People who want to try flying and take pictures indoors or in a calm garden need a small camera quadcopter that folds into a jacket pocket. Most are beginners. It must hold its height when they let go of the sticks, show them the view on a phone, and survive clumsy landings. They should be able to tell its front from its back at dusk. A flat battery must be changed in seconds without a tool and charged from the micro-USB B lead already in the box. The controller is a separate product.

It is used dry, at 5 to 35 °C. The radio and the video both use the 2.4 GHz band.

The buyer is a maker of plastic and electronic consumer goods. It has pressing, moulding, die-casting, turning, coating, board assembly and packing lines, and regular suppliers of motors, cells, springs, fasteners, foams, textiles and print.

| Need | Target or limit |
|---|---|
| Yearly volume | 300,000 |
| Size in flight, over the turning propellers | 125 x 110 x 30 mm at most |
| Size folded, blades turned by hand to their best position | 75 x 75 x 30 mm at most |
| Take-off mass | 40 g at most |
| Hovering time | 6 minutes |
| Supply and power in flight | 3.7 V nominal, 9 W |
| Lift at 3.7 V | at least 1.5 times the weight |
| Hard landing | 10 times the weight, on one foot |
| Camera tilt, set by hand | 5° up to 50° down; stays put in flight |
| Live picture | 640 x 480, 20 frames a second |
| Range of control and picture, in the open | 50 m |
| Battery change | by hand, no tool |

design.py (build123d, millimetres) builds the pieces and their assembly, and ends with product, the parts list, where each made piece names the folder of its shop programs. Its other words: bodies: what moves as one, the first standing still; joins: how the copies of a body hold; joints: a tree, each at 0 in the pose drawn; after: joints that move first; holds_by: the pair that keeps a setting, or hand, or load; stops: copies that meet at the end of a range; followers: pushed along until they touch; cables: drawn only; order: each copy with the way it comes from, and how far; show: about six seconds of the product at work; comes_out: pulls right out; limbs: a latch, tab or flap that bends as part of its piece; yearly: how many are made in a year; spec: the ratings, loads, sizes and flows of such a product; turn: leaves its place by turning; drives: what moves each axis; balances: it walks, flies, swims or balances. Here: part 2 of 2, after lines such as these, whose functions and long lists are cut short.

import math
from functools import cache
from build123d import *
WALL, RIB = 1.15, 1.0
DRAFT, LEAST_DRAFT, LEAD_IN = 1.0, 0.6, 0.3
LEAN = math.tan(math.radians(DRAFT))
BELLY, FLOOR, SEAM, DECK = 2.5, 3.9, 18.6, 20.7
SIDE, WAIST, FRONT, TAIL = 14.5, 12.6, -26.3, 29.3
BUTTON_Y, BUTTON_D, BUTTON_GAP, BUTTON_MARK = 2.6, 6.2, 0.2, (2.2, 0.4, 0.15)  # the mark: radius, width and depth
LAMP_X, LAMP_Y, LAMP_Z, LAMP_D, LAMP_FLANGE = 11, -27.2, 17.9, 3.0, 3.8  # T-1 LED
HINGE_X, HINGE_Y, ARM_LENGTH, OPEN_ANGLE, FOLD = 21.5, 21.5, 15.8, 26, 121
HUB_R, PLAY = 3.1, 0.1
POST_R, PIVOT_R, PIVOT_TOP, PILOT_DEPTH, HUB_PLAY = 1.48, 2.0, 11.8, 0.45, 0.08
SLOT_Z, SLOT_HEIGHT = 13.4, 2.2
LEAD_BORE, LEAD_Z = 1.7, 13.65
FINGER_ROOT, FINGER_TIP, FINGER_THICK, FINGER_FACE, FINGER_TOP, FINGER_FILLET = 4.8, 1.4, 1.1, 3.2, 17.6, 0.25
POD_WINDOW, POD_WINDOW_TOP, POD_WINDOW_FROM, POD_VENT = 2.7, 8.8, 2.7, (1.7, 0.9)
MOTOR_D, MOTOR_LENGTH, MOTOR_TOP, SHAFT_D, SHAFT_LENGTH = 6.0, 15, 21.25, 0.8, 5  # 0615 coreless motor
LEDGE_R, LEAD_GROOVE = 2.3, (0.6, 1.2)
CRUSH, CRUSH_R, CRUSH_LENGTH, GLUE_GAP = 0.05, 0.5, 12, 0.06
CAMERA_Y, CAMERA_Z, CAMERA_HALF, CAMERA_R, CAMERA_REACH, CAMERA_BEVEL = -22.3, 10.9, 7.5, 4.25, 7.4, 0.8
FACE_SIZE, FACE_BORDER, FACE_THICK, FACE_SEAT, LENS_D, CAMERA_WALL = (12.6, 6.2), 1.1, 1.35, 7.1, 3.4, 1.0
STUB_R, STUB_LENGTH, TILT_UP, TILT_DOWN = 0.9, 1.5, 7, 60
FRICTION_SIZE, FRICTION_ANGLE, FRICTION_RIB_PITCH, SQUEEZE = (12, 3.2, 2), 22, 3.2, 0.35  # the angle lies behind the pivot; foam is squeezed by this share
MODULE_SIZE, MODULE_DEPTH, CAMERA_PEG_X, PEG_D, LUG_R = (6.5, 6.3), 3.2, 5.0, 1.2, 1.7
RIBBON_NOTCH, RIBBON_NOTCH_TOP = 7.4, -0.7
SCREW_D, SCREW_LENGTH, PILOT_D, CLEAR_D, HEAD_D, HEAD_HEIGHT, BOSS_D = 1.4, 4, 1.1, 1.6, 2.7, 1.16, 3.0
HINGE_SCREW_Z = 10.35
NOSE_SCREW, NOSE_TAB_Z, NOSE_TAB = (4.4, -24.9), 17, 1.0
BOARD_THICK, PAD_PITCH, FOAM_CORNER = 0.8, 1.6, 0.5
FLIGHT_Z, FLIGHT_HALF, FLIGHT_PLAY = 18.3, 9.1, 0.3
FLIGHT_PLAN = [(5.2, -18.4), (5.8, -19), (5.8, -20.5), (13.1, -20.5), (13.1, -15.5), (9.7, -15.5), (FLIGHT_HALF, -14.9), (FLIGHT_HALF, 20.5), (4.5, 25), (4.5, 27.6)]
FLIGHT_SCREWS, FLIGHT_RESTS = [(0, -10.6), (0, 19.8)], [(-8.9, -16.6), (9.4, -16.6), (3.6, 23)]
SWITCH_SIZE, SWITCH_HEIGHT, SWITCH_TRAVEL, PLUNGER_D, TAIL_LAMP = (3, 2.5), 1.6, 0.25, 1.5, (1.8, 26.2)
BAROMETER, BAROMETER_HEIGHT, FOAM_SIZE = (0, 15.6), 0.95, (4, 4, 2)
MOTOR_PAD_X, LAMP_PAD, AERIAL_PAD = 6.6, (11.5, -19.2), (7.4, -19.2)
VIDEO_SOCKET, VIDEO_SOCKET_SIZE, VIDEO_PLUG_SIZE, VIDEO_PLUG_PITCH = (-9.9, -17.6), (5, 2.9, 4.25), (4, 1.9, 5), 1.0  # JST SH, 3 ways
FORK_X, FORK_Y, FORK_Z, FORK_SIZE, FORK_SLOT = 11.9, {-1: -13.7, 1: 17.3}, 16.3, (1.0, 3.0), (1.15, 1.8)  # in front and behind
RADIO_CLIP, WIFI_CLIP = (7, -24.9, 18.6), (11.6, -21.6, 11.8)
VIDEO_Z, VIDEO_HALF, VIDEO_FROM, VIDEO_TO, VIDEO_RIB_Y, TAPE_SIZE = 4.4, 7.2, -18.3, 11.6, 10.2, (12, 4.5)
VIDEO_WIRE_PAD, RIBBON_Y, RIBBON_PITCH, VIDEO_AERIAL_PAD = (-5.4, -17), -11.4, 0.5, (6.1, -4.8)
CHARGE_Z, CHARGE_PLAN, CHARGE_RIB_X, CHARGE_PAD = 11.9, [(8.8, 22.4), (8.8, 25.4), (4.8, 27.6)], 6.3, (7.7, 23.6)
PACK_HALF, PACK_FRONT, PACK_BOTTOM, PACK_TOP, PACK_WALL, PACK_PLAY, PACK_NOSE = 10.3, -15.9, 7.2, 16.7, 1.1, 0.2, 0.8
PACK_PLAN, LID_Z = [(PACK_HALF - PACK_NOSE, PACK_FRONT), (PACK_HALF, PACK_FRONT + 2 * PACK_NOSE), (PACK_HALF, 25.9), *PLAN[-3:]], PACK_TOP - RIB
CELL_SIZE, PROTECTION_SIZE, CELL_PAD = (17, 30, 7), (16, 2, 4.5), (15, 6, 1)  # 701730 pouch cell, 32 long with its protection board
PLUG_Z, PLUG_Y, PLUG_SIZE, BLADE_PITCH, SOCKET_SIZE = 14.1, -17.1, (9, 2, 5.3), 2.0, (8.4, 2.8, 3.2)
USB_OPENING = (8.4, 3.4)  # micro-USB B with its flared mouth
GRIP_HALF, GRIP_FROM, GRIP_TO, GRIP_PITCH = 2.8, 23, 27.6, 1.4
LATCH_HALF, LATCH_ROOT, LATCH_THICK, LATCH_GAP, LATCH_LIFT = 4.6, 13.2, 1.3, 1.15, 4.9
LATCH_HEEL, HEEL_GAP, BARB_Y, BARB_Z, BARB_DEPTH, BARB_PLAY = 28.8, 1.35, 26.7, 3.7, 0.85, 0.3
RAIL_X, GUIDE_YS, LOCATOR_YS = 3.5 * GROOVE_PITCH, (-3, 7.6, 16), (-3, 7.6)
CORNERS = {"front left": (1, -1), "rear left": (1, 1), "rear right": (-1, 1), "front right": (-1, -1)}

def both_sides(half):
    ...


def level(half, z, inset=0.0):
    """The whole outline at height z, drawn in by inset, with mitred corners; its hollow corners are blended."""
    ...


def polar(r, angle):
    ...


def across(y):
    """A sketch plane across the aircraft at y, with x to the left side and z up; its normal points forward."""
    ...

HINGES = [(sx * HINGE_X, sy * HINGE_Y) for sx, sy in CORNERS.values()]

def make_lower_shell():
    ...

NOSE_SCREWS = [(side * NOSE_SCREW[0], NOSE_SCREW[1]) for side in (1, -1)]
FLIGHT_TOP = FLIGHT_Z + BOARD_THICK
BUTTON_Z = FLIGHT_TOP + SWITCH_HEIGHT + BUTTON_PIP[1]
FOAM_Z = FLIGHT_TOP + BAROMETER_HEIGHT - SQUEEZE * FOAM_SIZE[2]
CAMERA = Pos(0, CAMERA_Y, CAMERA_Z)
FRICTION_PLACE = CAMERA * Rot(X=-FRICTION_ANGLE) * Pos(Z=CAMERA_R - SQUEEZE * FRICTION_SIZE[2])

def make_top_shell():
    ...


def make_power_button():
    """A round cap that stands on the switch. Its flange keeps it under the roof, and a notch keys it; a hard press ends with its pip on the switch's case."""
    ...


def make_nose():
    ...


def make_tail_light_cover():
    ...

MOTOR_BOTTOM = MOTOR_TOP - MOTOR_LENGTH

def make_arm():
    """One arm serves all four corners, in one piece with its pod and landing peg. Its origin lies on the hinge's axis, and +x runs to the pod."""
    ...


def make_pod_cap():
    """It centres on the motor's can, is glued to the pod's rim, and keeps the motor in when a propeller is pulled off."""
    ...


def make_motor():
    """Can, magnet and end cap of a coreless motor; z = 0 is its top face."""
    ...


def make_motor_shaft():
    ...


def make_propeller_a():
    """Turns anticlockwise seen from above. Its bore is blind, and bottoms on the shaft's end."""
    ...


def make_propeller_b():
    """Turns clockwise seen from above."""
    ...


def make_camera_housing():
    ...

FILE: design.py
@cache
def make_camera_back():
    with BuildPart() as back:
        with BuildSketch(Plane.XY) as half:
            Polygon((-CAMERA_HALF, 0), (CAMERA_HALF, 0), (CAMERA_HALF - 0.08, CAMERA_R), (0.08 - CAMERA_HALF, CAMERA_R), align=None)
            fillet(half.vertices().group_by(Axis.Y)[-1], 0.9)
            inner = CAMERA_HALF - CAMERA_WALL
            Polygon((-inner, 0), (inner, 0), (inner - 0.08, CAMERA_R - CAMERA_WALL), (0.08 - inner, CAMERA_R - CAMERA_WALL), align=None, mode=Mode.SUBTRACT)
        revolve(axis=Axis.X)
        split(bisect_by=Plane.XZ, keep=Keep.BOTTOM)
        with GridLocations(2 * CAMERA_HALF - CAMERA_WALL, 0, 2, 1):
            Cylinder(LUG_R + PLAY, 2 * CAMERA_WALL, rotation=(0, 90, 0), mode=Mode.SUBTRACT)
        # two pegs for the housing
        root = CAMERA_R - CAMERA_WALL / 2
        with BuildSketch(across(0)):
            with GridLocations(2 * CAMERA_PEG_X, 0, 2, 1):
                Circle(PEG_D / 2 + 0.25)
        extrude(amount=-root, taper=-DRAFT)
        with BuildSketch(across(0)):
            with GridLocations(2 * CAMERA_PEG_X, 0, 2, 1):
                Circle((PEG_D - GLUE_GAP) / 2)
        extrude(amount=2.4)
        chamfer(back.edges().group_by(Axis.Y)[0], 0.25)
        # the ribbon's notch, open to the rim: it swings past the ribbon, which stays where it is
        with BuildSketch(across(0)):
            with Locations((0, RIBBON_NOTCH_TOP)):
                RectangleRounded(RIBBON_NOTCH, CAMERA_R, 0.5, align=(Align.CENTER, Align.MAX))
        extrude(amount=-CAMERA_R, mode=Mode.SUBTRACT)
    return back.part


@cache
def make_camera_face():
    with BuildPart() as face:
        with BuildSketch(across(-FACE_SEAT)):
            RectangleRounded(*FACE_SIZE, 0.6)
        extrude(amount=FACE_THICK)
        chamfer(face.edges().group_by(Axis.Y)[0], 0.3)
        with BuildSketch(across(-FACE_SEAT - CAMERA_WALL)):
            RectangleRounded(FACE_SIZE[0] - 2 * FACE_BORDER, FACE_SIZE[1] - 2 * FACE_BORDER, 0.2)
        extrude(amount=FACE_THICK - CAMERA_WALL, taper=-40, mode=Mode.SUBTRACT)
        with Locations(across(-FACE_SEAT - CAMERA_WALL)):
            Hole(LENS_D / 2 + PLAY / 2)
    return face.part


@cache
def make_camera_module():
    """Image sensor in its lens holder; the ribbon leaves at the top of its back."""
    with BuildPart() as module:
        with BuildSketch(across(CAMERA_WALL - FACE_SEAT)):
            Rectangle(*MODULE_SIZE)
        extrude(amount=-MODULE_DEPTH)
        with BuildSketch(Plane.XY):
            with Locations((0, -FACE_SEAT - CAMERA_WALL)):
                Polygon((0, -0.05), (0.6, 0), (1.1, 0.25), (1.3, -0.05), (LENS_D / 2, -0.05), (LENS_D / 2, 2 * CAMERA_WALL), (0, 2 * CAMERA_WALL), align=None)
        revolve(axis=Axis.Y)
    return module.part


# ---------------------------------------------------------------- boards and what sits on them

PLUG_PINS = [((k - 1.5) * BLADE_PITCH, PLUG_Y) for k in range(4)]


@cache
def make_flight_board():
    with BuildPart() as board:
        with BuildSketch():
            Polygon(*both_sides(FLIGHT_PLAN), align=None)
            with Locations(*FLIGHT_SCREWS):
                Circle(CLEAR_D / 2, mode=Mode.SUBTRACT)
        extrude(amount=BOARD_THICK)
    return board.part


@cache
def make_video_board():
    with BuildPart() as board:
        with BuildSketch():
            Polygon(*both_sides([(VIDEO_HALF, VIDEO_FROM), (VIDEO_HALF, VIDEO_TO)]), align=None)
        extrude(amount=BOARD_THICK)
    return board.part


@cache
def make_charge_board():
    with BuildPart() as board:
        with BuildSketch():
            Polygon(*both_sides(CHARGE_PLAN), align=None)
        extrude(amount=BOARD_THICK)
    return board.part


@cache
def make_barometer_foam():
    """Open-cell foam that the roof presses onto the barometer's port: it keeps light and the propellers' wash off it."""
    with BuildPart() as foam:
        with BuildSketch():
            RectangleRounded(*FOAM_SIZE[:2], FOAM_CORNER)
        extrude(amount=FOAM_SIZE[2])
    return foam.part


@cache
def make_friction_pad():
    """Firm foam that presses on the camera's round back with about 2.5 N, and so holds its tilt with 3 to 6 N mm."""
    with BuildPart() as pad:
        with BuildSketch():
            RectangleRounded(*FRICTION_SIZE[:2], FOAM_CORNER)
        extrude(amount=FRICTION_SIZE[2])
    return pad.part


@cache
def make_foam_tape():
    with BuildPart() as tape:
        with BuildSketch():
            RectangleRounded(*TAPE_SIZE, FOAM_CORNER)
        extrude(amount=VIDEO_Z - FLOOR)
    return tape.part


@cache
def make_cell_pad():
    """Soft foam between the pouch and the rear wall; it gives the 0.5 by which cells differ in length."""
    with BuildPart() as pad:
        with BuildSketch():
            RectangleRounded(*CELL_PAD[:2], FOAM_CORNER)
        extrude(amount=CELL_PAD[2])
    return pad.part


@cache
def make_power_switch():
    with BuildPart() as switch:
        Box(*SWITCH_SIZE, SWITCH_HEIGHT - SWITCH_TRAVEL, align=(Align.CENTER, Align.CENTER, Align.MIN))
        with Locations((0, 0, SWITCH_HEIGHT - SWITCH_TRAVEL)):
            Hole(PLUNGER_D / 2 + 0.02, SWITCH_HEIGHT / 2)
    return switch.part


@cache
def make_switch_plunger():
    with BuildPart() as plunger:
        with Locations((0, 0, SWITCH_HEIGHT)):
            Cylinder(PLUNGER_D / 2, SWITCH_HEIGHT / 2, align=(Align.CENTER, Align.CENTER, Align.MAX))
    return plunger.part


@cache
def make_video_socket():
    """z = 0 is the face on the board. It grips the plug by its ends, and a rib keys it."""
    width, depth, _ = VIDEO_PLUG_SIZE
    with BuildPart() as socket:
        Box(*VIDEO_SOCKET_SIZE, align=(Align.CENTER, Align.CENTER, Align.MAX))
        with BuildSketch(Plane.XY.offset(-RIB)):
            Rectangle(width - 0.04, depth)
            with Locations((0, depth / 2)):
                Rectangle(0.6, 0.6, mode=Mode.SUBTRACT)
        extrude(amount=-VIDEO_SOCKET_SIZE[2], mode=Mode.SUBTRACT)
    return socket.part


@cache
def make_video_plug():
    """z = 0 is its nose; it is gripped by the flange at its back."""
    width, depth, length = VIDEO_PLUG_SIZE
    with BuildPart() as plug:
        with BuildSketch():
            Rectangle(width, depth)
            with Locations((0, depth / 2)):
                Rectangle(0.7, 0.7, mode=Mode.SUBTRACT)
        extrude(amount=-length)
        with Locations((0, 0, -length)):
            Box(VIDEO_SOCKET_SIZE[0], depth, RIB, align=(Align.CENTER, Align.CENTER, Align.MIN))
    return plug.part


@cache
def make_battery_plug():
    """Four blades, two for each pole; z = 0 is the face on the board."""
    with BuildPart() as plug:
        Box(*PLUG_SIZE, align=(Align.CENTER, Align.CENTER, Align.MAX))
        with Locations((0, PLUG_SIZE[1] / 2, PLUG_Z - FLIGHT_Z)), GridLocations(BLADE_PITCH, 0, 4, 1):
            Box(0.4, SOCKET_SIZE[1] - 0.3, 1.6, align=(Align.CENTER, Align.MIN, Align.CENTER))
    return plug.part


@cache
def make_battery_socket():
    """y = 0 is its mouth; a shoulder lies behind the case's wall."""
    with BuildPart() as socket:
        Box(*SOCKET_SIZE, align=(Align.CENTER, Align.MIN, Align.CENTER))
        with Locations((0, SOCKET_SIZE[1], 0)):
            Box(SOCKET_SIZE[0] + 1.4, SOCKET_SIZE[1] - PACK_WALL - 0.15, SOCKET_SIZE[2], align=(Align.CENTER, Align.MAX, Align.CENTER))
        with GridLocations(BLADE_PITCH, 0, 4, 1):
            Box(0.45, SOCKET_SIZE[1] - 0.3, 2, align=(Align.CENTER, Align.MIN, Align.CENTER), mode=Mode.SUBTRACT)
    return socket.part


# ---------------------------------------------------------------- battery pack

PARTITION = PACK_WALL + PLAY
CELL_FRONT = PACK_FRONT + SOCKET_SIZE[1] + PARTITION
CELL_BACK = CELL_FRONT + PROTECTION_SIZE[1] + CELL_SIZE[1]
CELL_Y, CELL_Z = CELL_BACK - CELL_SIZE[1] / 2, PACK_BOTTOM + PACK_WALL


def pack_level(z, inset=0.0):
    return level(PACK_PLAN, z, inset + (SEAM - z) * LEAN)


@cache
def pack_room():
    with BuildPart() as room:
        loft([pack_level(CELL_Z, PACK_WALL), pack_level(LID_Z, PACK_WALL)], ruled=True)
    return room.part


def latch_gap():
    """Seen from the side, the gap between the latch and the closed floor over it. The heel stops against the floor before the latch is bent too far."""
    return [(LATCH_ROOT, PACK_BOTTOM - 0.15), (LATCH_ROOT, PACK_BOTTOM - LATCH_GAP), (LATCH_HEEL, PACK_BOTTOM - HEEL_GAP), (LATCH_HEEL, PACK_BOTTOM)]


@cache
def latch():
    """A tongue under the floor, with a barb on each side of its ribbed grip."""
    root, pad, heel = PACK_BOTTOM - LATCH_GAP - LATCH_THICK, BELLY + 0.25, PACK_BOTTOM - HEEL_GAP
    with BuildPart() as tongue:
        with BuildSketch(Plane.YZ):
            Polygon((LATCH_ROOT - 2, PACK_BOTTOM), (LATCH_ROOT - 0.9, root), (GRIP_FROM, root - PLAY), (BARB_Y - 0.8, BARB_Z), (BARB_Y, BARB_Z), (BARB_Y, PACK_BOTTOM), align=None)
        extrude(amount=LATCH_HALF, both=True)
        with BuildSketch(Plane.YZ):
            Polygon((GRIP_FROM, PACK_BOTTOM), (GRIP_FROM, pad), (GRIP_TO, pad), (LATCH_HEEL, heel - RIB), (LATCH_HEEL, PACK_BOTTOM), align=None)
            with Locations(((GRIP_FROM + GRIP_TO) / 2, pad)), GridLocations(GRIP_PITCH, 0, 3, 1):
                Circle(0.35)
        extrude(amount=GRIP_HALF, both=True)
        with BuildSketch(Plane.YZ) as gap:
            Polygon(*latch_gap(), align=None)
            fillet(gap.vertices().group_by(Axis.X)[0], 0.45)
        extrude(amount=LATCH_HALF, both=True, mode=Mode.SUBTRACT)
    return tongue.part


@cache
def make_battery_case():
    rear_wall = CELL_BACK + CELL_PAD[2]
    with BuildPart() as case:
        loft([pack_level(PACK_BOTTOM), pack_level(LID_Z)], ruled=True)
        with BuildSketch(Plane.YZ):
            Polygon((PACK_FRONT, PACK_BOTTOM), (PACK_FRONT + PACK_NOSE + 0.2, PACK_BOTTOM), (PACK_FRONT, PACK_BOTTOM + PACK_NOSE + 0.2), align=None)
        extrude(amount=PACK_HALF, both=True, mode=Mode.SUBTRACT)
        add(pack_room(), mode=Mode.SUBTRACT)
        # the socket's seat, and the walls at both ends of the cell
        with BuildSketch(Plane.XY.offset(CELL_Z)):
            with Locations((0, PACK_FRONT + 0.6)), GridLocations(SOCKET_SIZE[0] - 1, 0, 2, 1):
                Rectangle(WALL, SOCKET_SIZE[1], align=(Align.CENTER, Align.MIN))
        extrude(amount=PLUG_Z - SOCKET_SIZE[2] / 2 - CELL_Z, taper=LEAST_DRAFT)
        with BuildSketch(Plane.XY.offset(CELL_Z)):
            with Locations((0, CELL_FRONT)):
                Rectangle(SOCKET_SIZE[0] + 2, PARTITION, align=(Align.CENTER, Align.MAX))
            with Locations((0, rear_wall)):
                Rectangle(CELL_SIZE[0] - 1, PARTITION, align=(Align.CENTER, Align.MIN))
        extrude(amount=LID_Z - CELL_Z, taper=LEAST_DRAFT)
        # the charge board lies on two ribs, shut in by the walls
        with BuildSketch(Plane.XY.offset(CELL_Z)):
            with Locations((CHARGE_RIB_X, rear_wall + 0.5), (-CHARGE_RIB_X, rear_wall + 0.5)):
                Rectangle(WALL, CHARGE_PLAN[-1][1] - rear_wall - 0.3, align=(Align.CENTER, Align.MIN))
        extrude(amount=CHARGE_Z - CELL_Z, taper=LEAST_DRAFT)
        # notches for the socket and the USB plug
        with Locations((0, PACK_FRONT, LID_Z)):
            Box(SOCKET_SIZE[0] + PLAY, 2 * PACK_WALL + 0.4, SOCKET_SIZE[2], align=(Align.CENTER, Align.CENTER, Align.MAX), mode=Mode.SUBTRACT)
        with BuildSketch(across(TAIL + 1)):
            Polygon(*both_sides([(USB_OPENING[0] / 2, LID_Z - USB_OPENING[1]), (USB_OPENING[0] / 2 + PLAY, LID_Z)]), align=None)
        extrude(amount=4, mode=Mode.SUBTRACT)
        add(latch())
    return case.part


@cache
def make_battery_lid():
    with BuildPart() as lid:
        loft([pack_level(LID_Z), pack_level(PACK_TOP, 0.06)], ruled=True)
        with BuildSketch(Plane.YZ):
            Polygon((PACK_FRONT, PACK_TOP), (PACK_FRONT, PACK_TOP - 0.7), (PACK_FRONT + PACK_NOSE, PACK_TOP), align=None)
        extrude(amount=PACK_HALF, both=True, mode=Mode.SUBTRACT)
        # locating lips, and two posts that keep the charge board on its ribs
        with BuildSketch(Plane.XY.offset(LID_Z)):
            with Locations((0, CELL_Y)), GridLocations(2 * (PACK_HALF - PACK_WALL - 2 * PLAY) - RIB, 0, 2, 1):
                Rectangle(RIB, CELL_SIZE[1])
        extrude(amount=-0.4)
        with BuildSketch(Plane.XY.offset(LID_Z)):
            with Locations((0, CHARGE_PLAN[1][1])), GridLocations(2 * CHARGE_RIB_X, 0, 2, 1):
                Circle(PEG_D / 2)
        extrude(amount=CHARGE_Z + BOARD_THICK + 1.5 * PLAY - LID_Z, taper=DRAFT)
    return lid.part


@cache
def make_cell():
    """The pouch, and its protection board, taped over the tabs at its front."""
    with BuildPart() as cell:
        Box(*CELL_SIZE, align=(Align.CENTER, Align.CENTER, Align.MIN))
        fillet(cell.edges().filter_by(Axis.Y), 1.5)
        with Locations((0, -CELL_SIZE[1] / 2, CELL_SIZE[2] / 2)):
            Box(*PROTECTION_SIZE, align=(Align.CENTER, Align.MAX, Align.CENTER))
    return cell.part


# ---------------------------------------------------------------- standard parts

@cache
def make_screw():
    with BuildPart() as screw:
        with BuildSketch(Plane.XZ):
            Polygon((0, -SCREW_LENGTH), (0.15, -SCREW_LENGTH), (SCREW_D / 2, 1.1 - SCREW_LENGTH), (SCREW_D / 2, 0), (HEAD_D / 2, 0), (HEAD_D / 2, 0.67), (0.95, HEAD_HEIGHT), (0, HEAD_HEIGHT), align=None)
        revolve(axis=Axis.Z)
        with BuildSketch(Plane.XY.offset(HEAD_HEIGHT)):
            Rectangle(1.5, 0.35)
            Rectangle(0.35, 1.5)
        extrude(amount=-0.6, mode=Mode.SUBTRACT)
    return screw.part


@cache
def make_lamp():
    with BuildPart() as lamp:
        Cylinder(LAMP_D / 2, 5.16, align=(Align.CENTER, Align.CENTER, Align.MIN))
        fillet(lamp.edges().group_by(Axis.Z)[-1], LAMP_D / 2 - 0.02)
        Cylinder(LAMP_FLANGE / 2, 1, align=(Align.CENTER, Align.CENTER, Align.MIN))
        with GridLocations(2.5, 0, 2, 1):
            Box(0.5, 0.5, 4, align=(Align.CENTER, Align.CENTER, Align.MAX))
    return lamp.part


# ---------------------------------------------------------------- places

PROP_ANGLES = {"front left": 63, "rear left": -57, "rear right": 120, "front right": -65}
PARKED = 50  # the blades' angle from straight across, when folded
MOTOR_X, MOTOR_Y = tuple(Vector(HINGE_X, HINGE_Y) + polar(ARM_LENGTH, OPEN_ANGLE))[:2]
HAND = {corner: -sx * sy for corner, (sx, sy) in CORNERS.items()}  # 1: folds and spins anticlockwise, seen from above
A_CORNERS, B_CORNERS = ([corner for corner in CORNERS if HAND[corner] == hand] for hand in (1, -1))
ARM_PLACES = {corner: Pos(sx * HINGE_X, sy * HINGE_Y) * Rot(Z=90 - sx * 90 + sx * sy * OPEN_ANGLE) for corner, (sx, sy) in CORNERS.items()}
POD_PLACES = {corner: place * Pos(ARM_LENGTH, 0) for corner, place in ARM_PLACES.items()}
PROP_PLACES = {corner: Pos(sx * MOTOR_X, sy * MOTOR_Y) * Rot(Z=PROP_ANGLES[corner]) for corner, (sx, sy) in CORNERS.items()}
SCREW_SEATS = [*((x, y, HINGE_SCREW_Z) for x, y in HINGES), *((x, y, FLIGHT_Z) for x, y in FLIGHT_SCREWS), *((x, y, NOSE_TAB_Z) for x, y in NOSE_SCREWS)]

if __name__ == "__main__":
    assembly = Compound(children=[
        Location() * make_top_shell(),  # Top shell-1
        Location() * make_lower_shell(),  # Lower shell-1
        Location() * make_nose(),  # Nose-1
        Location() * make_tail_light_cover(),  # Tail light cover-1
        Location() * make_power_button(),  # Power button-1
        *[Pos(side * LAMP_X, LAMP_Y, LAMP_Z) * Rot(X=90) * make_lamp() for side in (1, -1)],  # Nose lamp
        *[place * make_arm() for place in ARM_PLACES.values()],  # Arm
        *[place * make_pod_cap() for place in POD_PLACES.values()],  # Pod cap
        *[POD_PLACES[corner] * Pos(Z=MOTOR_TOP) * make_motor() for corner in A_CORNERS],  # Motor A
        *[POD_PLACES[corner] * Pos(Z=MOTOR_TOP) * make_motor() for corner in B_CORNERS],  # Motor B
        *[POD_PLACES[corner] * Pos(Z=MOTOR_TOP) * make_motor_shaft() for corner in A_CORNERS],  # Motor shaft A
        *[POD_PLACES[corner] * Pos(Z=MOTOR_TOP) * make_motor_shaft() for corner in B_CORNERS],  # Motor shaft B
        *[PROP_PLACES[corner] * make_propeller_a() for corner in A_CORNERS],  # Propeller A
        *[PROP_PLACES[corner] * make_propeller_b() for corner in B_CORNERS],  # Propeller B
        CAMERA * make_camera_housing(),  # Camera housing-1
        CAMERA * make_camera_back(),  # Camera back-1
        CAMERA * make_camera_face(),  # Camera face-1
        CAMERA * make_camera_module(),  # Camera module-1
        FRICTION_PLACE * make_friction_pad(),  # Friction pad-1
        Pos(Z=FLIGHT_Z) * make_flight_board(),  # Flight board-1
        Pos(*BAROMETER, FOAM_Z) * make_barometer_foam(),  # Barometer foam-1
        Pos(0, PLUG_Y, FLIGHT_Z) * make_battery_plug(),  # Battery plug-1
        Pos(0, BUTTON_Y, FLIGHT_TOP) * make_power_switch(),  # Power switch-1
        Pos(0, BUTTON_Y, FLIGHT_TOP) * make_switch_plunger(),  # Switch plunger-1
        Pos(*VIDEO_SOCKET, FLIGHT_Z) * make_video_socket(),  # Video socket-1
        Pos(*VIDEO_SOCKET, FLIGHT_Z - RIB) * make_video_plug(),  # Video plug-1
        Pos(Z=VIDEO_Z) * make_video_board(),  # Video board-1
        Pos(0, VIDEO_FROM + TAPE_SIZE[1] / 2 + 0.5, FLOOR) * make_foam_tape(),  # Foam tape-1
        Location() * make_battery_case(),  # Battery case-1
        Location() * make_battery_lid(),  # Battery lid-1
        Pos(0, CELL_Y, CELL_Z) * make_cell(),  # Cell-1
        Pos(0, CELL_BACK, CELL_Z + CELL_SIZE[2] / 2) * Rot(X=-90) * make_cell_pad(),  # Cell pad-1
        Pos(0, PACK_FRONT, PLUG_Z) * make_battery_socket(),  # Battery socket-1
        Pos(Z=CHARGE_Z) * make_charge_board(),  # Charge board-1
        *[Pos(seat) * Rot(X=180) * make_screw() for seat in SCREW_SEATS],  # Screw
    ])


# ---------------------------------------------------------------- wiring

LEAD_D, POWER_LEAD_D, RIBBON_THICK, BEND_R = 0.45, 1.0, 0.15, 1.4
UP, DOWN, FORE, AFT = [0, 0, 1], [0, 0, -1], [0, -1, 0], [0, 1, 0]


def motor_pads(corner):
    """On the board's underside: plus, then minus."""
    sx, sy = CORNERS[corner]
    return [(sx * MOTOR_PAD_X, FORK_Y[sy] + sy * k * PAD_PITCH / 2) for k in (1, -1)]


def lamp_pads(side):
    """On the board's top: anode, then cathode."""
    return [(side * (LAMP_PAD[0] - k * PAD_PITCH), LAMP_PAD[1]) for k in (0, 1)]


VIDEO_WIRE_PADS = [(VIDEO_WIRE_PAD[0] + k * PAD_PITCH, VIDEO_WIRE_PAD[1]) for k in range(3)]  # commands, minus, plus
CHARGE_PADS = [(side * CHARGE_PAD[0], CHARGE_PAD[1]) for side in (1, -1)]


def cable(d, colour, points):
    """A cable through (body, point) pairs; at each point it heads along the circle through that point and its neighbours."""
    spots = [Vector(p) for _, p in points]
    steps = [b - a for a, b in zip(spots, spots[1:])]
    ways = [u * v.dot(v) + v * u.dot(u) for u, v in zip(steps, steps[1:])]
    first, last = (step * (2 * step.dot(way) / step.dot(step)) - way for step, way in ((steps[0], ways[0]), (steps[-1], ways[-1])))
    ways = [first, *ways, last]
    return {"d": d, "finish": f"{colour} plastic", "through": [[body, [round(v, 2) for v in p], [round(v, 2) for v in way.normalized()]] for (body, _), p, way in zip(points, spots, ways)]}


def bend(middle, r, angle):
    """The two co-ordinates of a point on a cable's bend."""
    return tuple(Vector(*middle) + polar(r, angle))[:2]


def motor_lead(corner, pole):
    """From the motor's end cap up the pod's groove, through the beam and round the post. In the ear lies a loop of 7 mm, of which the fold takes 3.6.
    The pair is wedged in a tapered fork, passes the rail high above the battery, and lies flat on its pads."""
    sx, sy = CORNERS[corner]
    apart, groove = 0.24 - 0.48 * pole, ARM_LENGTH - (MOTOR_D + LEAD_GROOVE[0]) / 2
    z, pad_y = LEAD_Z + apart, abs(motor_pads(corner)[pole][1])
    spot = lambda u, v, z: Vector(HINGE_X, HINGE_Y, z) + polar(u, OPEN_ANGLE) + polar(v, OPEN_ANGLE + 90)
    turns = [*(bend((groove + BEND_R, MOTOR_BOTTOM + 0.45), BEND_R, angle) for angle in (-20, -60, -100, -140, -180)), (groove, POD_WINDOW_TOP), (groove, LEAD_Z - 2),
             *(bend((groove - BEND_R, LEAD_Z - BEND_R), BEND_R, angle) for angle in (0, 45, 90))]
    in_arm = [*(spot(u, apart, height) for u, height in turns), spot(groove - 3, apart, LEAD_Z), spot(5, 0, z), spot(3.4, 0.1, z), spot(2.3, 0.35, z), *(spot(*bend((0, 0), 1.75, angle), z) for angle in (40, 70, 100))]
    fork_y, held = abs(FORK_Y[sy]) + (0.5 - pole) * LEAD_D, FORK_Z + 0.75
    loop = [(-3.8, 2.6, 0), (-5.9, 3, -0.7), (-7.4, 1.7, -1.9), (-7.1, -0.6, -2.1), (-5.9, -1.9, -0.7), (-5.7, -1.9, 1.4)]
    in_body = [*(spot(u, v, z + rise) for u, v, rise in loop), (FORK_X + 3.3, (fork_y + FORK_Y[1]) / 2, held - 0.4), (FORK_X + 1.2, fork_y + (FORK_Y[1] - fork_y) / 15, held), (FORK_X, fork_y, held),
               (FORK_X - 1, fork_y, held + 0.3), (FLIGHT_HALF + 0.7, (3 * fork_y + pad_y) / 4, FLIGHT_Z - 0.4), (MOTOR_PAD_X + 1.2, pad_y, FLIGHT_Z - LEAD_D / 2), (MOTOR_PAD_X, pad_y, FLIGHT_Z - LEAD_D / 2)]
    flip = lambda p: (sx * Vector(p).X, sy * Vector(p).Y, Vector(p).Z)
    colour = {1: ("white", "black"), -1: ("red", "blue")}[HAND[corner]][pole]
    return cable(LEAD_D, colour, [*((f"{corner} arm", flip(p)) for p in in_arm), *(("frame", flip(p)) for p in in_body)])


def lamp_lead(side, pole):
    """With a loop, so that it is soldered to the board before this is screwed in."""
    x, (pad_x, pad_y), top = side * (LAMP_X + 1.25 - 2.5 * pole), lamp_pads(side)[pole], FLIGHT_TOP + LEAD_D / 2
    aside, end = side * (2 * pole - 1) * 0.8, LAMP_Y + 4
    way = [*((x + aside * k / 6, *bend((end, LAMP_Z - BEND_R - 0.1), BEND_R + 0.1, 90 - 45 * k)) for k in range(7)), *((x + aside, *bend((end + 1, top - 2.5), 2.5, angle)) for angle in (160, 125, 90)),
           (pad_x, pad_y - 1.2, top), (pad_x, pad_y, top)]
    return cable(LEAD_D, ("red", "black")[pole], [("frame", p) for p in way])


def video_lead(k):
    """40 long, so that it is plugged in while the shells are 30 apart; it then lies in two turns in the chin, ahead of the battery's stops."""
    (pad_x, pad_y), top, plug = VIDEO_WIRE_PADS[k], VIDEO_Z + BOARD_THICK + LEAD_D / 2, FLIGHT_Z - RIB - VIDEO_PLUG_SIZE[2]
    (x, y), lane, middle, r = VIDEO_SOCKET, (k - 1) * (LEAD_D + 0.02), (-18.5, 8.4), 2.2
    from_plug = [(x + (k - 1) * VIDEO_PLUG_PITCH, y, plug), (x - 0.6 + (k - 1) * 0.8, y + 0.3, plug - 1.1), (x - 2 + lane, y + 1.4, plug - 2.5)]
    coil = [(x - 2.5 + lane + 1.45 * step / 6, *bend(middle, r, -15 - 60 * step)) for step in range(12)]
    to_pad = [(x + 0.5 + lane, y + 0.9, middle[1]), (x + 1.1 + lane, y + 0.2 - lane, top + 1.7), (x + 2.6 + k * 0.8, y - 0.3 - lane, top + 0.7), (pad_x, pad_y, top)]
    return cable(LEAD_D, ("yellow", "black", "red")[k], [("frame", p) for p in (*from_plug, *coil, *to_pad)])


def pack_leads(side):
    """From the cell's protection board to the socket, and to the charge board."""
    colour, lane, middle, top = "red" if side > 0 else "black", side * (CELL_SIZE[0] / 2 + 0.25), CELL_Z + CELL_SIZE[2] / 2, CELL_Z + CELL_SIZE[2] - 0.6
    to_socket = [(side * 6.6, CELL_FRONT, middle - 1), (side * 7, CELL_FRONT - 1.4, middle), (side * 6.4, CELL_FRONT - 2, PLUG_Z - 0.8), (side * (SOCKET_SIZE[0] / 2 + 0.7), CELL_FRONT - 2, PLUG_Z)]
    to_charger = [(side * 6, CELL_FRONT + 0.5, middle + PROTECTION_SIZE[2] / 2), (side * 7.4, CELL_FRONT + 0.7, top - 0.1), (lane - side * 0.3, CELL_FRONT + 1.6, top), *((lane, y, top) for y in (CELL_FRONT + 3, CELL_FRONT + 4, CELL_BACK - 1, CELL_BACK)),
                  (lane - side * 0.2, CHARGE_PAD[1] - 1.2, top - 0.2), (side * CHARGE_PAD[0], CHARGE_PAD[1], CHARGE_Z + BOARD_THICK)]
    return [cable(d, colour, [("battery", p) for p in way]) for d, way in ((POWER_LEAD_D, to_socket), (LEAD_D, to_charger))]


# The ribbon runs through the camera's pivot, so tilting only bends it, and there to R4 at the least. Its tail is stuck to the board ahead of the solder joints.
RIBBON = cable(RIBBON_THICK, "#b9782a", [*(("camera", (0, CAMERA_Y + CAMERA_WALL + MODULE_DEPTH - FACE_SEAT + run, CAMERA_Z + MODULE_SIZE[1] / 2 - 0.3 - run)) for run in (0, 1.5)),
                                         *(("frame", (0, RIBBON_Y - y, VIDEO_Z + BOARD_THICK + z)) for y, z in ((7, 3.8), *(bend((1, 6.1), 6, angle) for angle in (-45, -67, -90)), (0, 0.1)))])
# Both aerials are stiff quarter-wave wires that leave their board's edge and stand clear of its copper and of the cell: the radio's in the hollow brow, the Wi-Fi's in the chin.
RADIO_AERIAL = cable(LEAD_D, "grey", [("frame", p) for p in ((*AERIAL_PAD, FLIGHT_TOP + LEAD_D / 2), (AERIAL_PAD[0] - 0.1, AERIAL_PAD[1] - 1.3, 19.5), (7, -22.5, 19.9), (*RADIO_CLIP[:2], 20), (6.7, -27, 19.6), (6.4, -30, 19),
                                                            (4.6, -31.6, 18.9), (0, -32.2, 18.9), (-4.6, -31.6, 18.9), (-6.4, -30, 19), (-6.6, -26.5, 19.2))])
WIFI_AERIAL = cable(LEAD_D, "black", [("frame", p) for p in (*((x, VIDEO_AERIAL_PAD[1], z) for x, z in ((VIDEO_AERIAL_PAD[0], VIDEO_Z + BOARD_THICK + LEAD_D / 2), (RAIL_X - 0.6, 5.7), (RAIL_X + 0.7, 5.7))),
                                                           (10, -5.6, 5.4), (11.3, -7.8, 4.9), (12.4, -11.5, 4.7), (12.4, -16.5, 4.7), (12, -18.6, 6), (WIFI_CLIP[0], -20.2, 9.2), (*WIFI_CLIP[:2], WIFI_CLIP[2] - 0.7), (WIFI_CLIP[0], -24, 14.2))])


# ---------------------------------------------------------------- product

def copies(corner):
    """The copies at one corner: arm, motor, shaft, propeller and cap."""
    k, kind = list(CORNERS).index(corner) + 1, "A" if HAND[corner] > 0 else "B"
    n = (A_CORNERS if kind == "A" else B_CORNERS).index(corner) + 1
    return f"Arm-{k}", f"Motor {kind}-{n}", f"Motor shaft {kind}-{n}", f"Propeller {kind}-{n}", f"Pod cap-{k}"


def detent(corner):
    sx, sy = CORNERS[corner]
    x, y, _ = Vector(HINGE_X, HINGE_Y) - polar(FINGER_FACE + FINGER_THICK / 2, OPEN_ANGLE)
    ends = [(sx * (x + dx), sy * (y + dy)) for dx, dy in ((-1.5, -2.3), (1.5, 2.3))]
    along = polar(1, OPEN_ANGLE)
    return {"name": f"{corner} detent", "of": "Lower shell-1", "box": [[*map(min, *ends), PIVOT_TOP + 0.05], [*map(max, *ends), FINGER_TOP + 0.1]],
            "at": [sx * x, sy * y, PIVOT_TOP], "axis": [sy * along.Y, -sx * along.X, 0], "range": [0, 5.2]}


def rotors(turns):
    return {f"{corner} rotor": 360 * turns for corner in CORNERS}


def parked(turns, fold):
    """All arms folded so far, with the blades kept side by side."""
    spin = {f"{corner} rotor": 360 * turns + HAND[corner] * (sx * PARKED - PROP_ANGLES[corner]) % 180 - fold for corner, (sx, _) in CORNERS.items()}
    return {**spin, **{f"{corner} fold": fold for corner in CORNERS}}


GREY, DARK_GREY, BLACK = "#85888b plastic", "#5d6063 plastic", "#26272a plastic"
MOTOR = "0615 coreless brushed DC motor 3.7 V 3.5 W, 6 x 15 mm, 42000 rpm loaded, "
SWITCH = "tactile switch 3 x 2.5 x 1.6 mm, 1.6 N, 12 V 50 mA"

product = {
    "name": "Foldable mini camera quadcopter",
    "yearly": 300000,
    "pieces": {
        "Top shell": {"folder": "top_shell", "material": "ABS", "finish": GREY},
        "Lower shell": {"folder": "lower_shell", "material": "ABS", "finish": GREY},
        "Nose": {"folder": "nose", "material": "ABS", "finish": GREY},
        "Tail light cover": {"folder": "tail_light_cover", "material": "PC", "finish": "#f1f2f4 plastic"},
        "Power button": {"folder": "power_button", "material": "ABS", "finish": GREY},
        "Arm": {"folder": "arm", "material": "ABS", "finish": GREY},
        "Pod cap": {"folder": "pod_cap", "material": "ABS", "finish": GREY},
        "Propeller A": {"folder": "propeller_a", "material": "PP", "finish": BLACK},
        "Propeller B": {"folder": "propeller_b", "material": "PP", "finish": BLACK},
        "Camera housing": {"folder": "camera_housing", "material": "ABS", "finish": DARK_GREY},
        "Camera back": {"folder": "camera_back", "material": "ABS", "finish": DARK_GREY},
        "Camera face": {"folder": "camera_face", "material": "ABS", "finish": "#b4b7ba plastic"},
        "Battery case": {"folder": "battery_case", "material": "ABS", "finish": GREY},
        "Battery lid": {"folder": "battery_lid", "material": "ABS", "finish": GREY},
        "Flight board": {"folder": "flight_board", "material": "FR4", "finish": "green"},
        "Video board": {"folder": "video_board", "material": "FR4", "finish": "blue"},

        "Charge board": {"folder": "charge_board", "material": "FR4", "finish": "green"},
        "Barometer foam": {"folder": "barometer_foam", "material": "foam", "finish": "black foam"},
        "Friction pad": {"folder": "friction_pad", "material": "foam", "finish": "black foam"},
        "Foam tape": {"folder": "foam_tape", "material": "foam", "finish": "white foam"},
        "Cell pad": {"folder": "cell_pad", "material": "foam", "finish": "black foam"},
        "Motor A": {"bought": MOTOR + "anticlockwise, black and white leads", "material": "steel", "finish": "nickel", "grams": 1.73},
        "Motor shaft A": {"bought": MOTOR + "anticlockwise, black and white leads", "material": "steel", "finish": "steel", "grams": 0.07},
        "Motor B": {"bought": MOTOR + "clockwise, red and blue leads", "material": "steel", "finish": "nickel", "grams": 1.73},
        "Motor shaft B": {"bought": MOTOR + "clockwise, red and blue leads", "material": "steel", "finish": "steel", "grams": 0.07},
        # a VGA frame is about 20 kB, and 25 of them a second are 4 Mbit/s.
        "Camera module": {"bought": "OV3660 camera module 3 MP with JPEG encoder and core regulator, 2.8 V, with lens and 20-way ribbon", "material": "plastic", "finish": "#15122e plastic", "grams": 0.3},
        "Nose lamp": {"bought": "LED 3", "finish": "white plastic"},
        # The thermistor belongs to the protection board, which cuts off a hot cell by itself; it has no lead of its own.
        "Cell": {"bought": "701730 lithium polymer battery 3.7 V 0.3 Ah 25C with protection board and thermistor", "material": "aluminium laminate", "finish": "aluminium", "grams": 7.2},
        "Battery plug": {"bought": "blade battery connector, plug, 4 ways at 2 mm, right angle, 6 A", "material": "nylon", "finish": "black plastic", "grams": 0.3},
        "Battery socket": {"bought": "blade battery connector, socket, 4 ways at 2 mm, 6 A", "material": "nylon", "finish": "black plastic", "grams": 0.2},
        "Power switch": {"bought": SWITCH, "material": "nylon", "finish": "black plastic", "grams": 0.02},
        "Switch plunger": {"bought": SWITCH, "material": "nylon", "finish": "black plastic", "grams": 0.002},
        "Video socket": {"bought": "JST BM03B-SRSS-TB socket, 3 ways at 1 mm, 1 A", "material": "nylon", "finish": "white plastic", "grams": 0.07},
        "Video plug": {"bought": "JST SHR-03V-S-B plug, 3 ways at 1 mm, 1 A", "material": "nylon", "finish": "white plastic", "grams": 0.04},
        "Screw": {"bought": f"TAPPING {SCREW_D}x{SCREW_LENGTH}", "finish": "blackened steel"},
    },
    "bodies": {
        "frame": ["Top shell-1", "Lower shell-1"],
        **{f"{corner} arm": [*copies(corner)[:2], copies(corner)[4]] for corner in CORNERS},
        **{f"{corner} propeller": list(copies(corner)[2:4]) for corner in CORNERS},
        "camera": ["Camera housing-1", "Camera back-1", "Camera face-1", "Camera module-1"],
        "battery": ["Battery case-1", "Battery lid-1", "Cell-1", "Cell pad-1", "Battery socket-1", "Charge board-1"],
        "button": ["Power button-1"],
        "plunger": ["Switch plunger-1"],
    },
    "joins": [
        ["Tail light cover-1", "Top shell-1", "glue"], ["Tail light cover-1", "Top shell-1", "snap"],
        ["Nose lamp-1", "Nose-1", "glue"], ["Nose lamp-2", "Nose-1", "glue"],
        # Crush ribs and the propellers' bores are drawn as moulded, before they give
        *([copies(corner)[a], copies(corner)[b], "press"] for corner in CORNERS for a, b in ((1, 0), (3, 2))),
        *([copies(corner)[4], copies(corner)[0], "glue"] for corner in CORNERS),
        ["Camera back-1", "Camera housing-1", "glue"], ["Camera face-1", "Camera housing-1", "glue"], ["Camera module-1", "Camera housing-1", "glue"],
        ["Battery plug-1", "Flight board-1", "solder"], ["Barometer foam-1", "Top shell-1", "glue"], ["Friction pad-1", "Top shell-1", "glue"],
        ["Power switch-1", "Flight board-1", "solder"], ["Video socket-1", "Flight board-1", "solder"], ["Video plug-1", "Video socket-1", "press"],
        ["Foam tape-1", "Lower shell-1", "glue"], ["Video board-1", "Foam tape-1", "glue"],
        ["Cell-1", "Battery case-1", "glue"], ["Cell pad-1", "Cell-1", "glue"], ["Battery lid-1", "Battery case-1", "glue"],
    ],
    "joints": [
        *({"name": f"{corner} fold", "type": "hinge", "on": "frame", "moves": f"{corner} arm", "at": [sx * HINGE_X, sy * HINGE_Y, SLOT_Z], "axis": [0, 0, HAND[corner]], "range": [0, FOLD],
           "holds_by": [copies(corner)[0], f"{corner} detent"]} for corner, (sx, sy) in CORNERS.items()),
        *({"name": f"{corner} rotor", "type": "hinge", "on": f"{corner} arm", "moves": f"{corner} propeller", "at": [sx * MOTOR_X, sy * MOTOR_Y, MOTOR_TOP], "axis": [0, 0, HAND[corner]]}
          for corner, (sx, sy) in CORNERS.items()),
        {"name": "camera tilt", "type": "hinge", "on": "frame", "moves": "camera", "at": [0, CAMERA_Y, CAMERA_Z], "axis": [1, 0, 0], "range": [-TILT_UP, TILT_DOWN], "holds_by": ["Camera back-1", "Friction pad-1"]},
        {"name": "battery slide", "type": "slide", "on": "frame", "moves": "battery", "at": [0, CELL_Y, PLUG_Z], "axis": AFT, "range": [0, TAIL - PACK_FRONT + 1], "comes_out": True, "after": {"battery latch": LATCH_LIFT}},
        # The switch's dome carries the plunger, and the button on it.
        {"name": "power button", "type": "slide", "on": "frame", "moves": "button", "at": [0, BUTTON_Y, BUTTON_Z], "axis": DOWN, "range": [-BUTTON_GAP, SWITCH_TRAVEL], "holds_by": ["Power button-1", "Switch plunger-1"]},
        {"name": "power switch", "type": "slide", "on": "frame", "moves": "plunger", "at": [0, BUTTON_Y, FLIGHT_TOP], "axis": DOWN, "range": [0, SWITCH_TRAVEL]},
    ],
    # Fingers and latch bend along their length
    "limbs": [
        *(detent(corner) for corner in CORNERS),
        {"name": "battery latch", "of": "Battery case-1", "box": [[-LATCH_HALF - 0.2, LATCH_ROOT + 0.5, BELLY - 0.5], [LATCH_HALF + 0.2, LATCH_HEEL + 0.1, PACK_BOTTOM - LATCH_GAP / 2]],
         "at": [0, LATCH_ROOT + 0.5, PACK_BOTTOM - LATCH_GAP - LATCH_THICK / 2], "axis": [1, 0, 0], "range": [0, LATCH_LIFT]},
    ],
    "followers": [
        *({"joint": f"{corner} detent", "between": [f"{corner} detent", copies(corner)[0]], "toward": -1} for corner in CORNERS),
        {"joint": "power switch", "between": ["Switch plunger-1", "Power button-1"], "toward": -1},
    ],
    "stops": [
        *({"joint": f"{corner} fold", "at": end, "between": [copies(corner)[0], "Top shell-1"]} for corner in CORNERS for end in (0, FOLD)),
        {"joint": "camera tilt", "at": -TILT_UP, "between": ["Camera housing-1", "Nose-1"]},
        {"joint": "camera tilt", "at": TILT_DOWN, "between": ["Camera housing-1", "Lower shell-1"]},
        {"joint": "battery slide", "at": 0, "between": ["Battery case-1", "Lower shell-1"]},
        {"joint": "power button", "at": -BUTTON_GAP, "between": ["Power button-1", "Top shell-1"]},
        {"joint": "power button", "at": SWITCH_TRAVEL, "between": ["Power button-1", "Power switch-1"]},
    ],
    # The motors' catalogue speed is for a smaller propeller. These take 0.4 N mm at 26,000 rpm to hover; at 3.7 V they reach 34,000 rpm with 0.7 N mm, and lift 1.7 times the weight.
    "drives": [{"joint": f"{corner} rotor", "by": list(copies(corner)[1:3]), "rated": 0.0004, "peak": 0.001, "speed": 37000 * 6, "brake": False} for corner in CORNERS],
    "balances": True,
    # Rails:
    #   VBAT 3.7 V (3.0 to 4.2), 5 A at most: the cell, through its protection board, two leads, the socket and the plug J1, to the flight board.
    #   3.0 V, 30 mA: regulator U5 of the flight board, for processor U1, radio U2, inertial sensor U3 and barometer U4.
    #   3.6 V, 0.25 A and 0.5 A in bursts: step-up converter U6 of the flight board, which holds it when the cell sags, through switch Q6 to the video board.
    #   3.3 V, 0.5 A at most: regulator U3 of the video board, for its processor U1.
    #   2.8 V, 0.1 A: regulator U2 of the video board, for the camera module.
    #   5 V, 0.3 A: micro-USB J1 of the charge board, through charger U1 and two leads, to the cell.
    # Loads:
    #   Motors, 0.65 A each in a hover and 1.2 A at full speed: low-side switches Q1 to Q4 (5.7 A) with diodes D1 to D4, pads M1 to M4, and a pair of leads through each fold.
    #   Nose lamps: switch Q5, a resistor and a pair of leads each. Tail lamps D5 and D6 and the power switch SW1 sit on the flight board.
    #   Video board: three wires (3.6 V, ground, commands from the phone) with a keyed plug in socket J2. Camera module: a 20-way ribbon to the video board.
    #   There are no brakes, encoders or stop button: the processor cuts the motors on a stall, an upset or a lost link. It finds a stall by the missing back-EMF,
    #   which it reads from each motor's switch through a resistor.
    "cables": [
        *(motor_lead(corner, pole) for corner in CORNERS for pole in (0, 1)),
        *(lamp_lead(side, pole) for side in (1, -1) for pole in (0, 1)),
        *(video_lead(k) for k in range(3)),
        *pack_leads(1), *pack_leads(-1), RIBBON, RADIO_AERIAL, WIFI_AERIAL,
    ],
    "order": [
        {"put": ["Top shell-1"]},
        {"put": ["Tail light cover-1"], "from": UP, "travel": 8},
        {"put": ["Power button-1", "Barometer foam-1", "Friction pad-1"], "from": DOWN, "travel": 14},
        {"group": "nose", "steps": [{"put": ["Nose-1"]}, {"put": ["Nose lamp-1", "Nose lamp-2"], "from": AFT, "travel": 12}]},
        {"put": ["@nose"], "from": FORE, "travel": 15},
        {"put": ["Screw-7", "Screw-8"], "from": DOWN, "travel": 14},
        # The aerial and the lamps' leads are soldered to the board before it goes in.
        {"group": "flight", "steps": [{"put": ["Flight board-1"]}, {"put": ["Power switch-1", "Switch plunger-1"], "from": UP, "travel": 4},
                                      {"put": ["Battery plug-1", "Video socket-1"], "from": DOWN, "travel": 8}]},
        {"put": ["@flight"], "from": DOWN, "travel": 16},
        {"put": ["Screw-5", "Screw-6"], "from": DOWN, "travel": 14},
        # A motor's leads are threaded through the open pod and the beam, and drawn to the end of the hub's slot while the arm goes onto its post. Their pads then face the iron.
        *(step for corner, (sx, sy) in CORNERS.items() for step in (
            {"group": corner, "steps": [{"put": [copies(corner)[0]]}, {"put": list(copies(corner)[1:3]), "from": UP, "travel": 24}, {"put": [copies(corner)[4]], "from": UP, "travel": 8}]},
            {"put": [f"@{corner}"], "turn": {"at": [sx * HINGE_X, sy * HINGE_Y, 0], "axis": [0, 0, HAND[corner]], "angle": FOLD / 2}, "from": DOWN, "travel": 20})),
        {"group": "head", "steps": [{"put": ["Camera housing-1"]}, {"put": ["Camera face-1"], "from": FORE, "travel": 6}, {"put": ["Camera module-1"], "from": AFT, "travel": 12},
                                    {"put": ["Camera back-1"], "from": AFT, "travel": 8}]},
        # Ribbon, lead and aerial are soldered to the video board on the bench; board and camera go in together.
        {"group": "belly", "steps": [{"put": ["Lower shell-1"]}, {"put": ["Foam tape-1"], "from": UP, "travel": 18}, {"put": ["Video board-1", "@head"], "from": UP, "travel": 18}]},
        {"put": ["Video plug-1"], "from": DOWN, "travel": 6},
        {"put": ["@belly"], "from": DOWN, "travel": 22},
        {"put": [f"Screw-{k}" for k in range(1, 5)], "from": DOWN, "travel": 16},
        {"group": "cell", "steps": [{"put": ["Cell-1"]}, {"put": ["Cell pad-1"], "from": AFT, "travel": 4}]},
        {"group": "pack", "steps": [{"put": ["Battery case-1"]}, *({"put": [part], "from": UP, "travel": 12} for part in ("Battery socket-1", "Charge board-1", "@cell")),
                                    {"put": ["Battery lid-1"], "from": UP, "travel": 6}]},
        {"put": ["@pack"], "from": AFT, "travel": 48},
        {"put": [copies(corner)[3] for corner in CORNERS], "from": UP, "travel": 8},
    ],
    "show": [
        {"move": {"power button": SWITCH_TRAVEL}, "seconds": 0.2},
        {"light": True, "move": {"power button": 0}, "seconds": 0.2},
        {"move": {**rotors(6), "camera tilt": TILT_DOWN}, "seconds": 1.5, "steady": True},
        {"move": {**rotors(12), "camera tilt": 0}, "seconds": 1.5, "steady": True},
        {"move": parked(12, 0), "seconds": 0.4},
        {"move": parked(12, FOLD), "seconds": 1.3},
        {"move": parked(12, 0), "seconds": 1.1},
        {"move": rotors(15), "seconds": 0.8},
    ],
    "spec": {"size": [95, 95, 30], "grams": 32, "volts": 3.7, "watts": 9, "run_hours": 0.1},
}
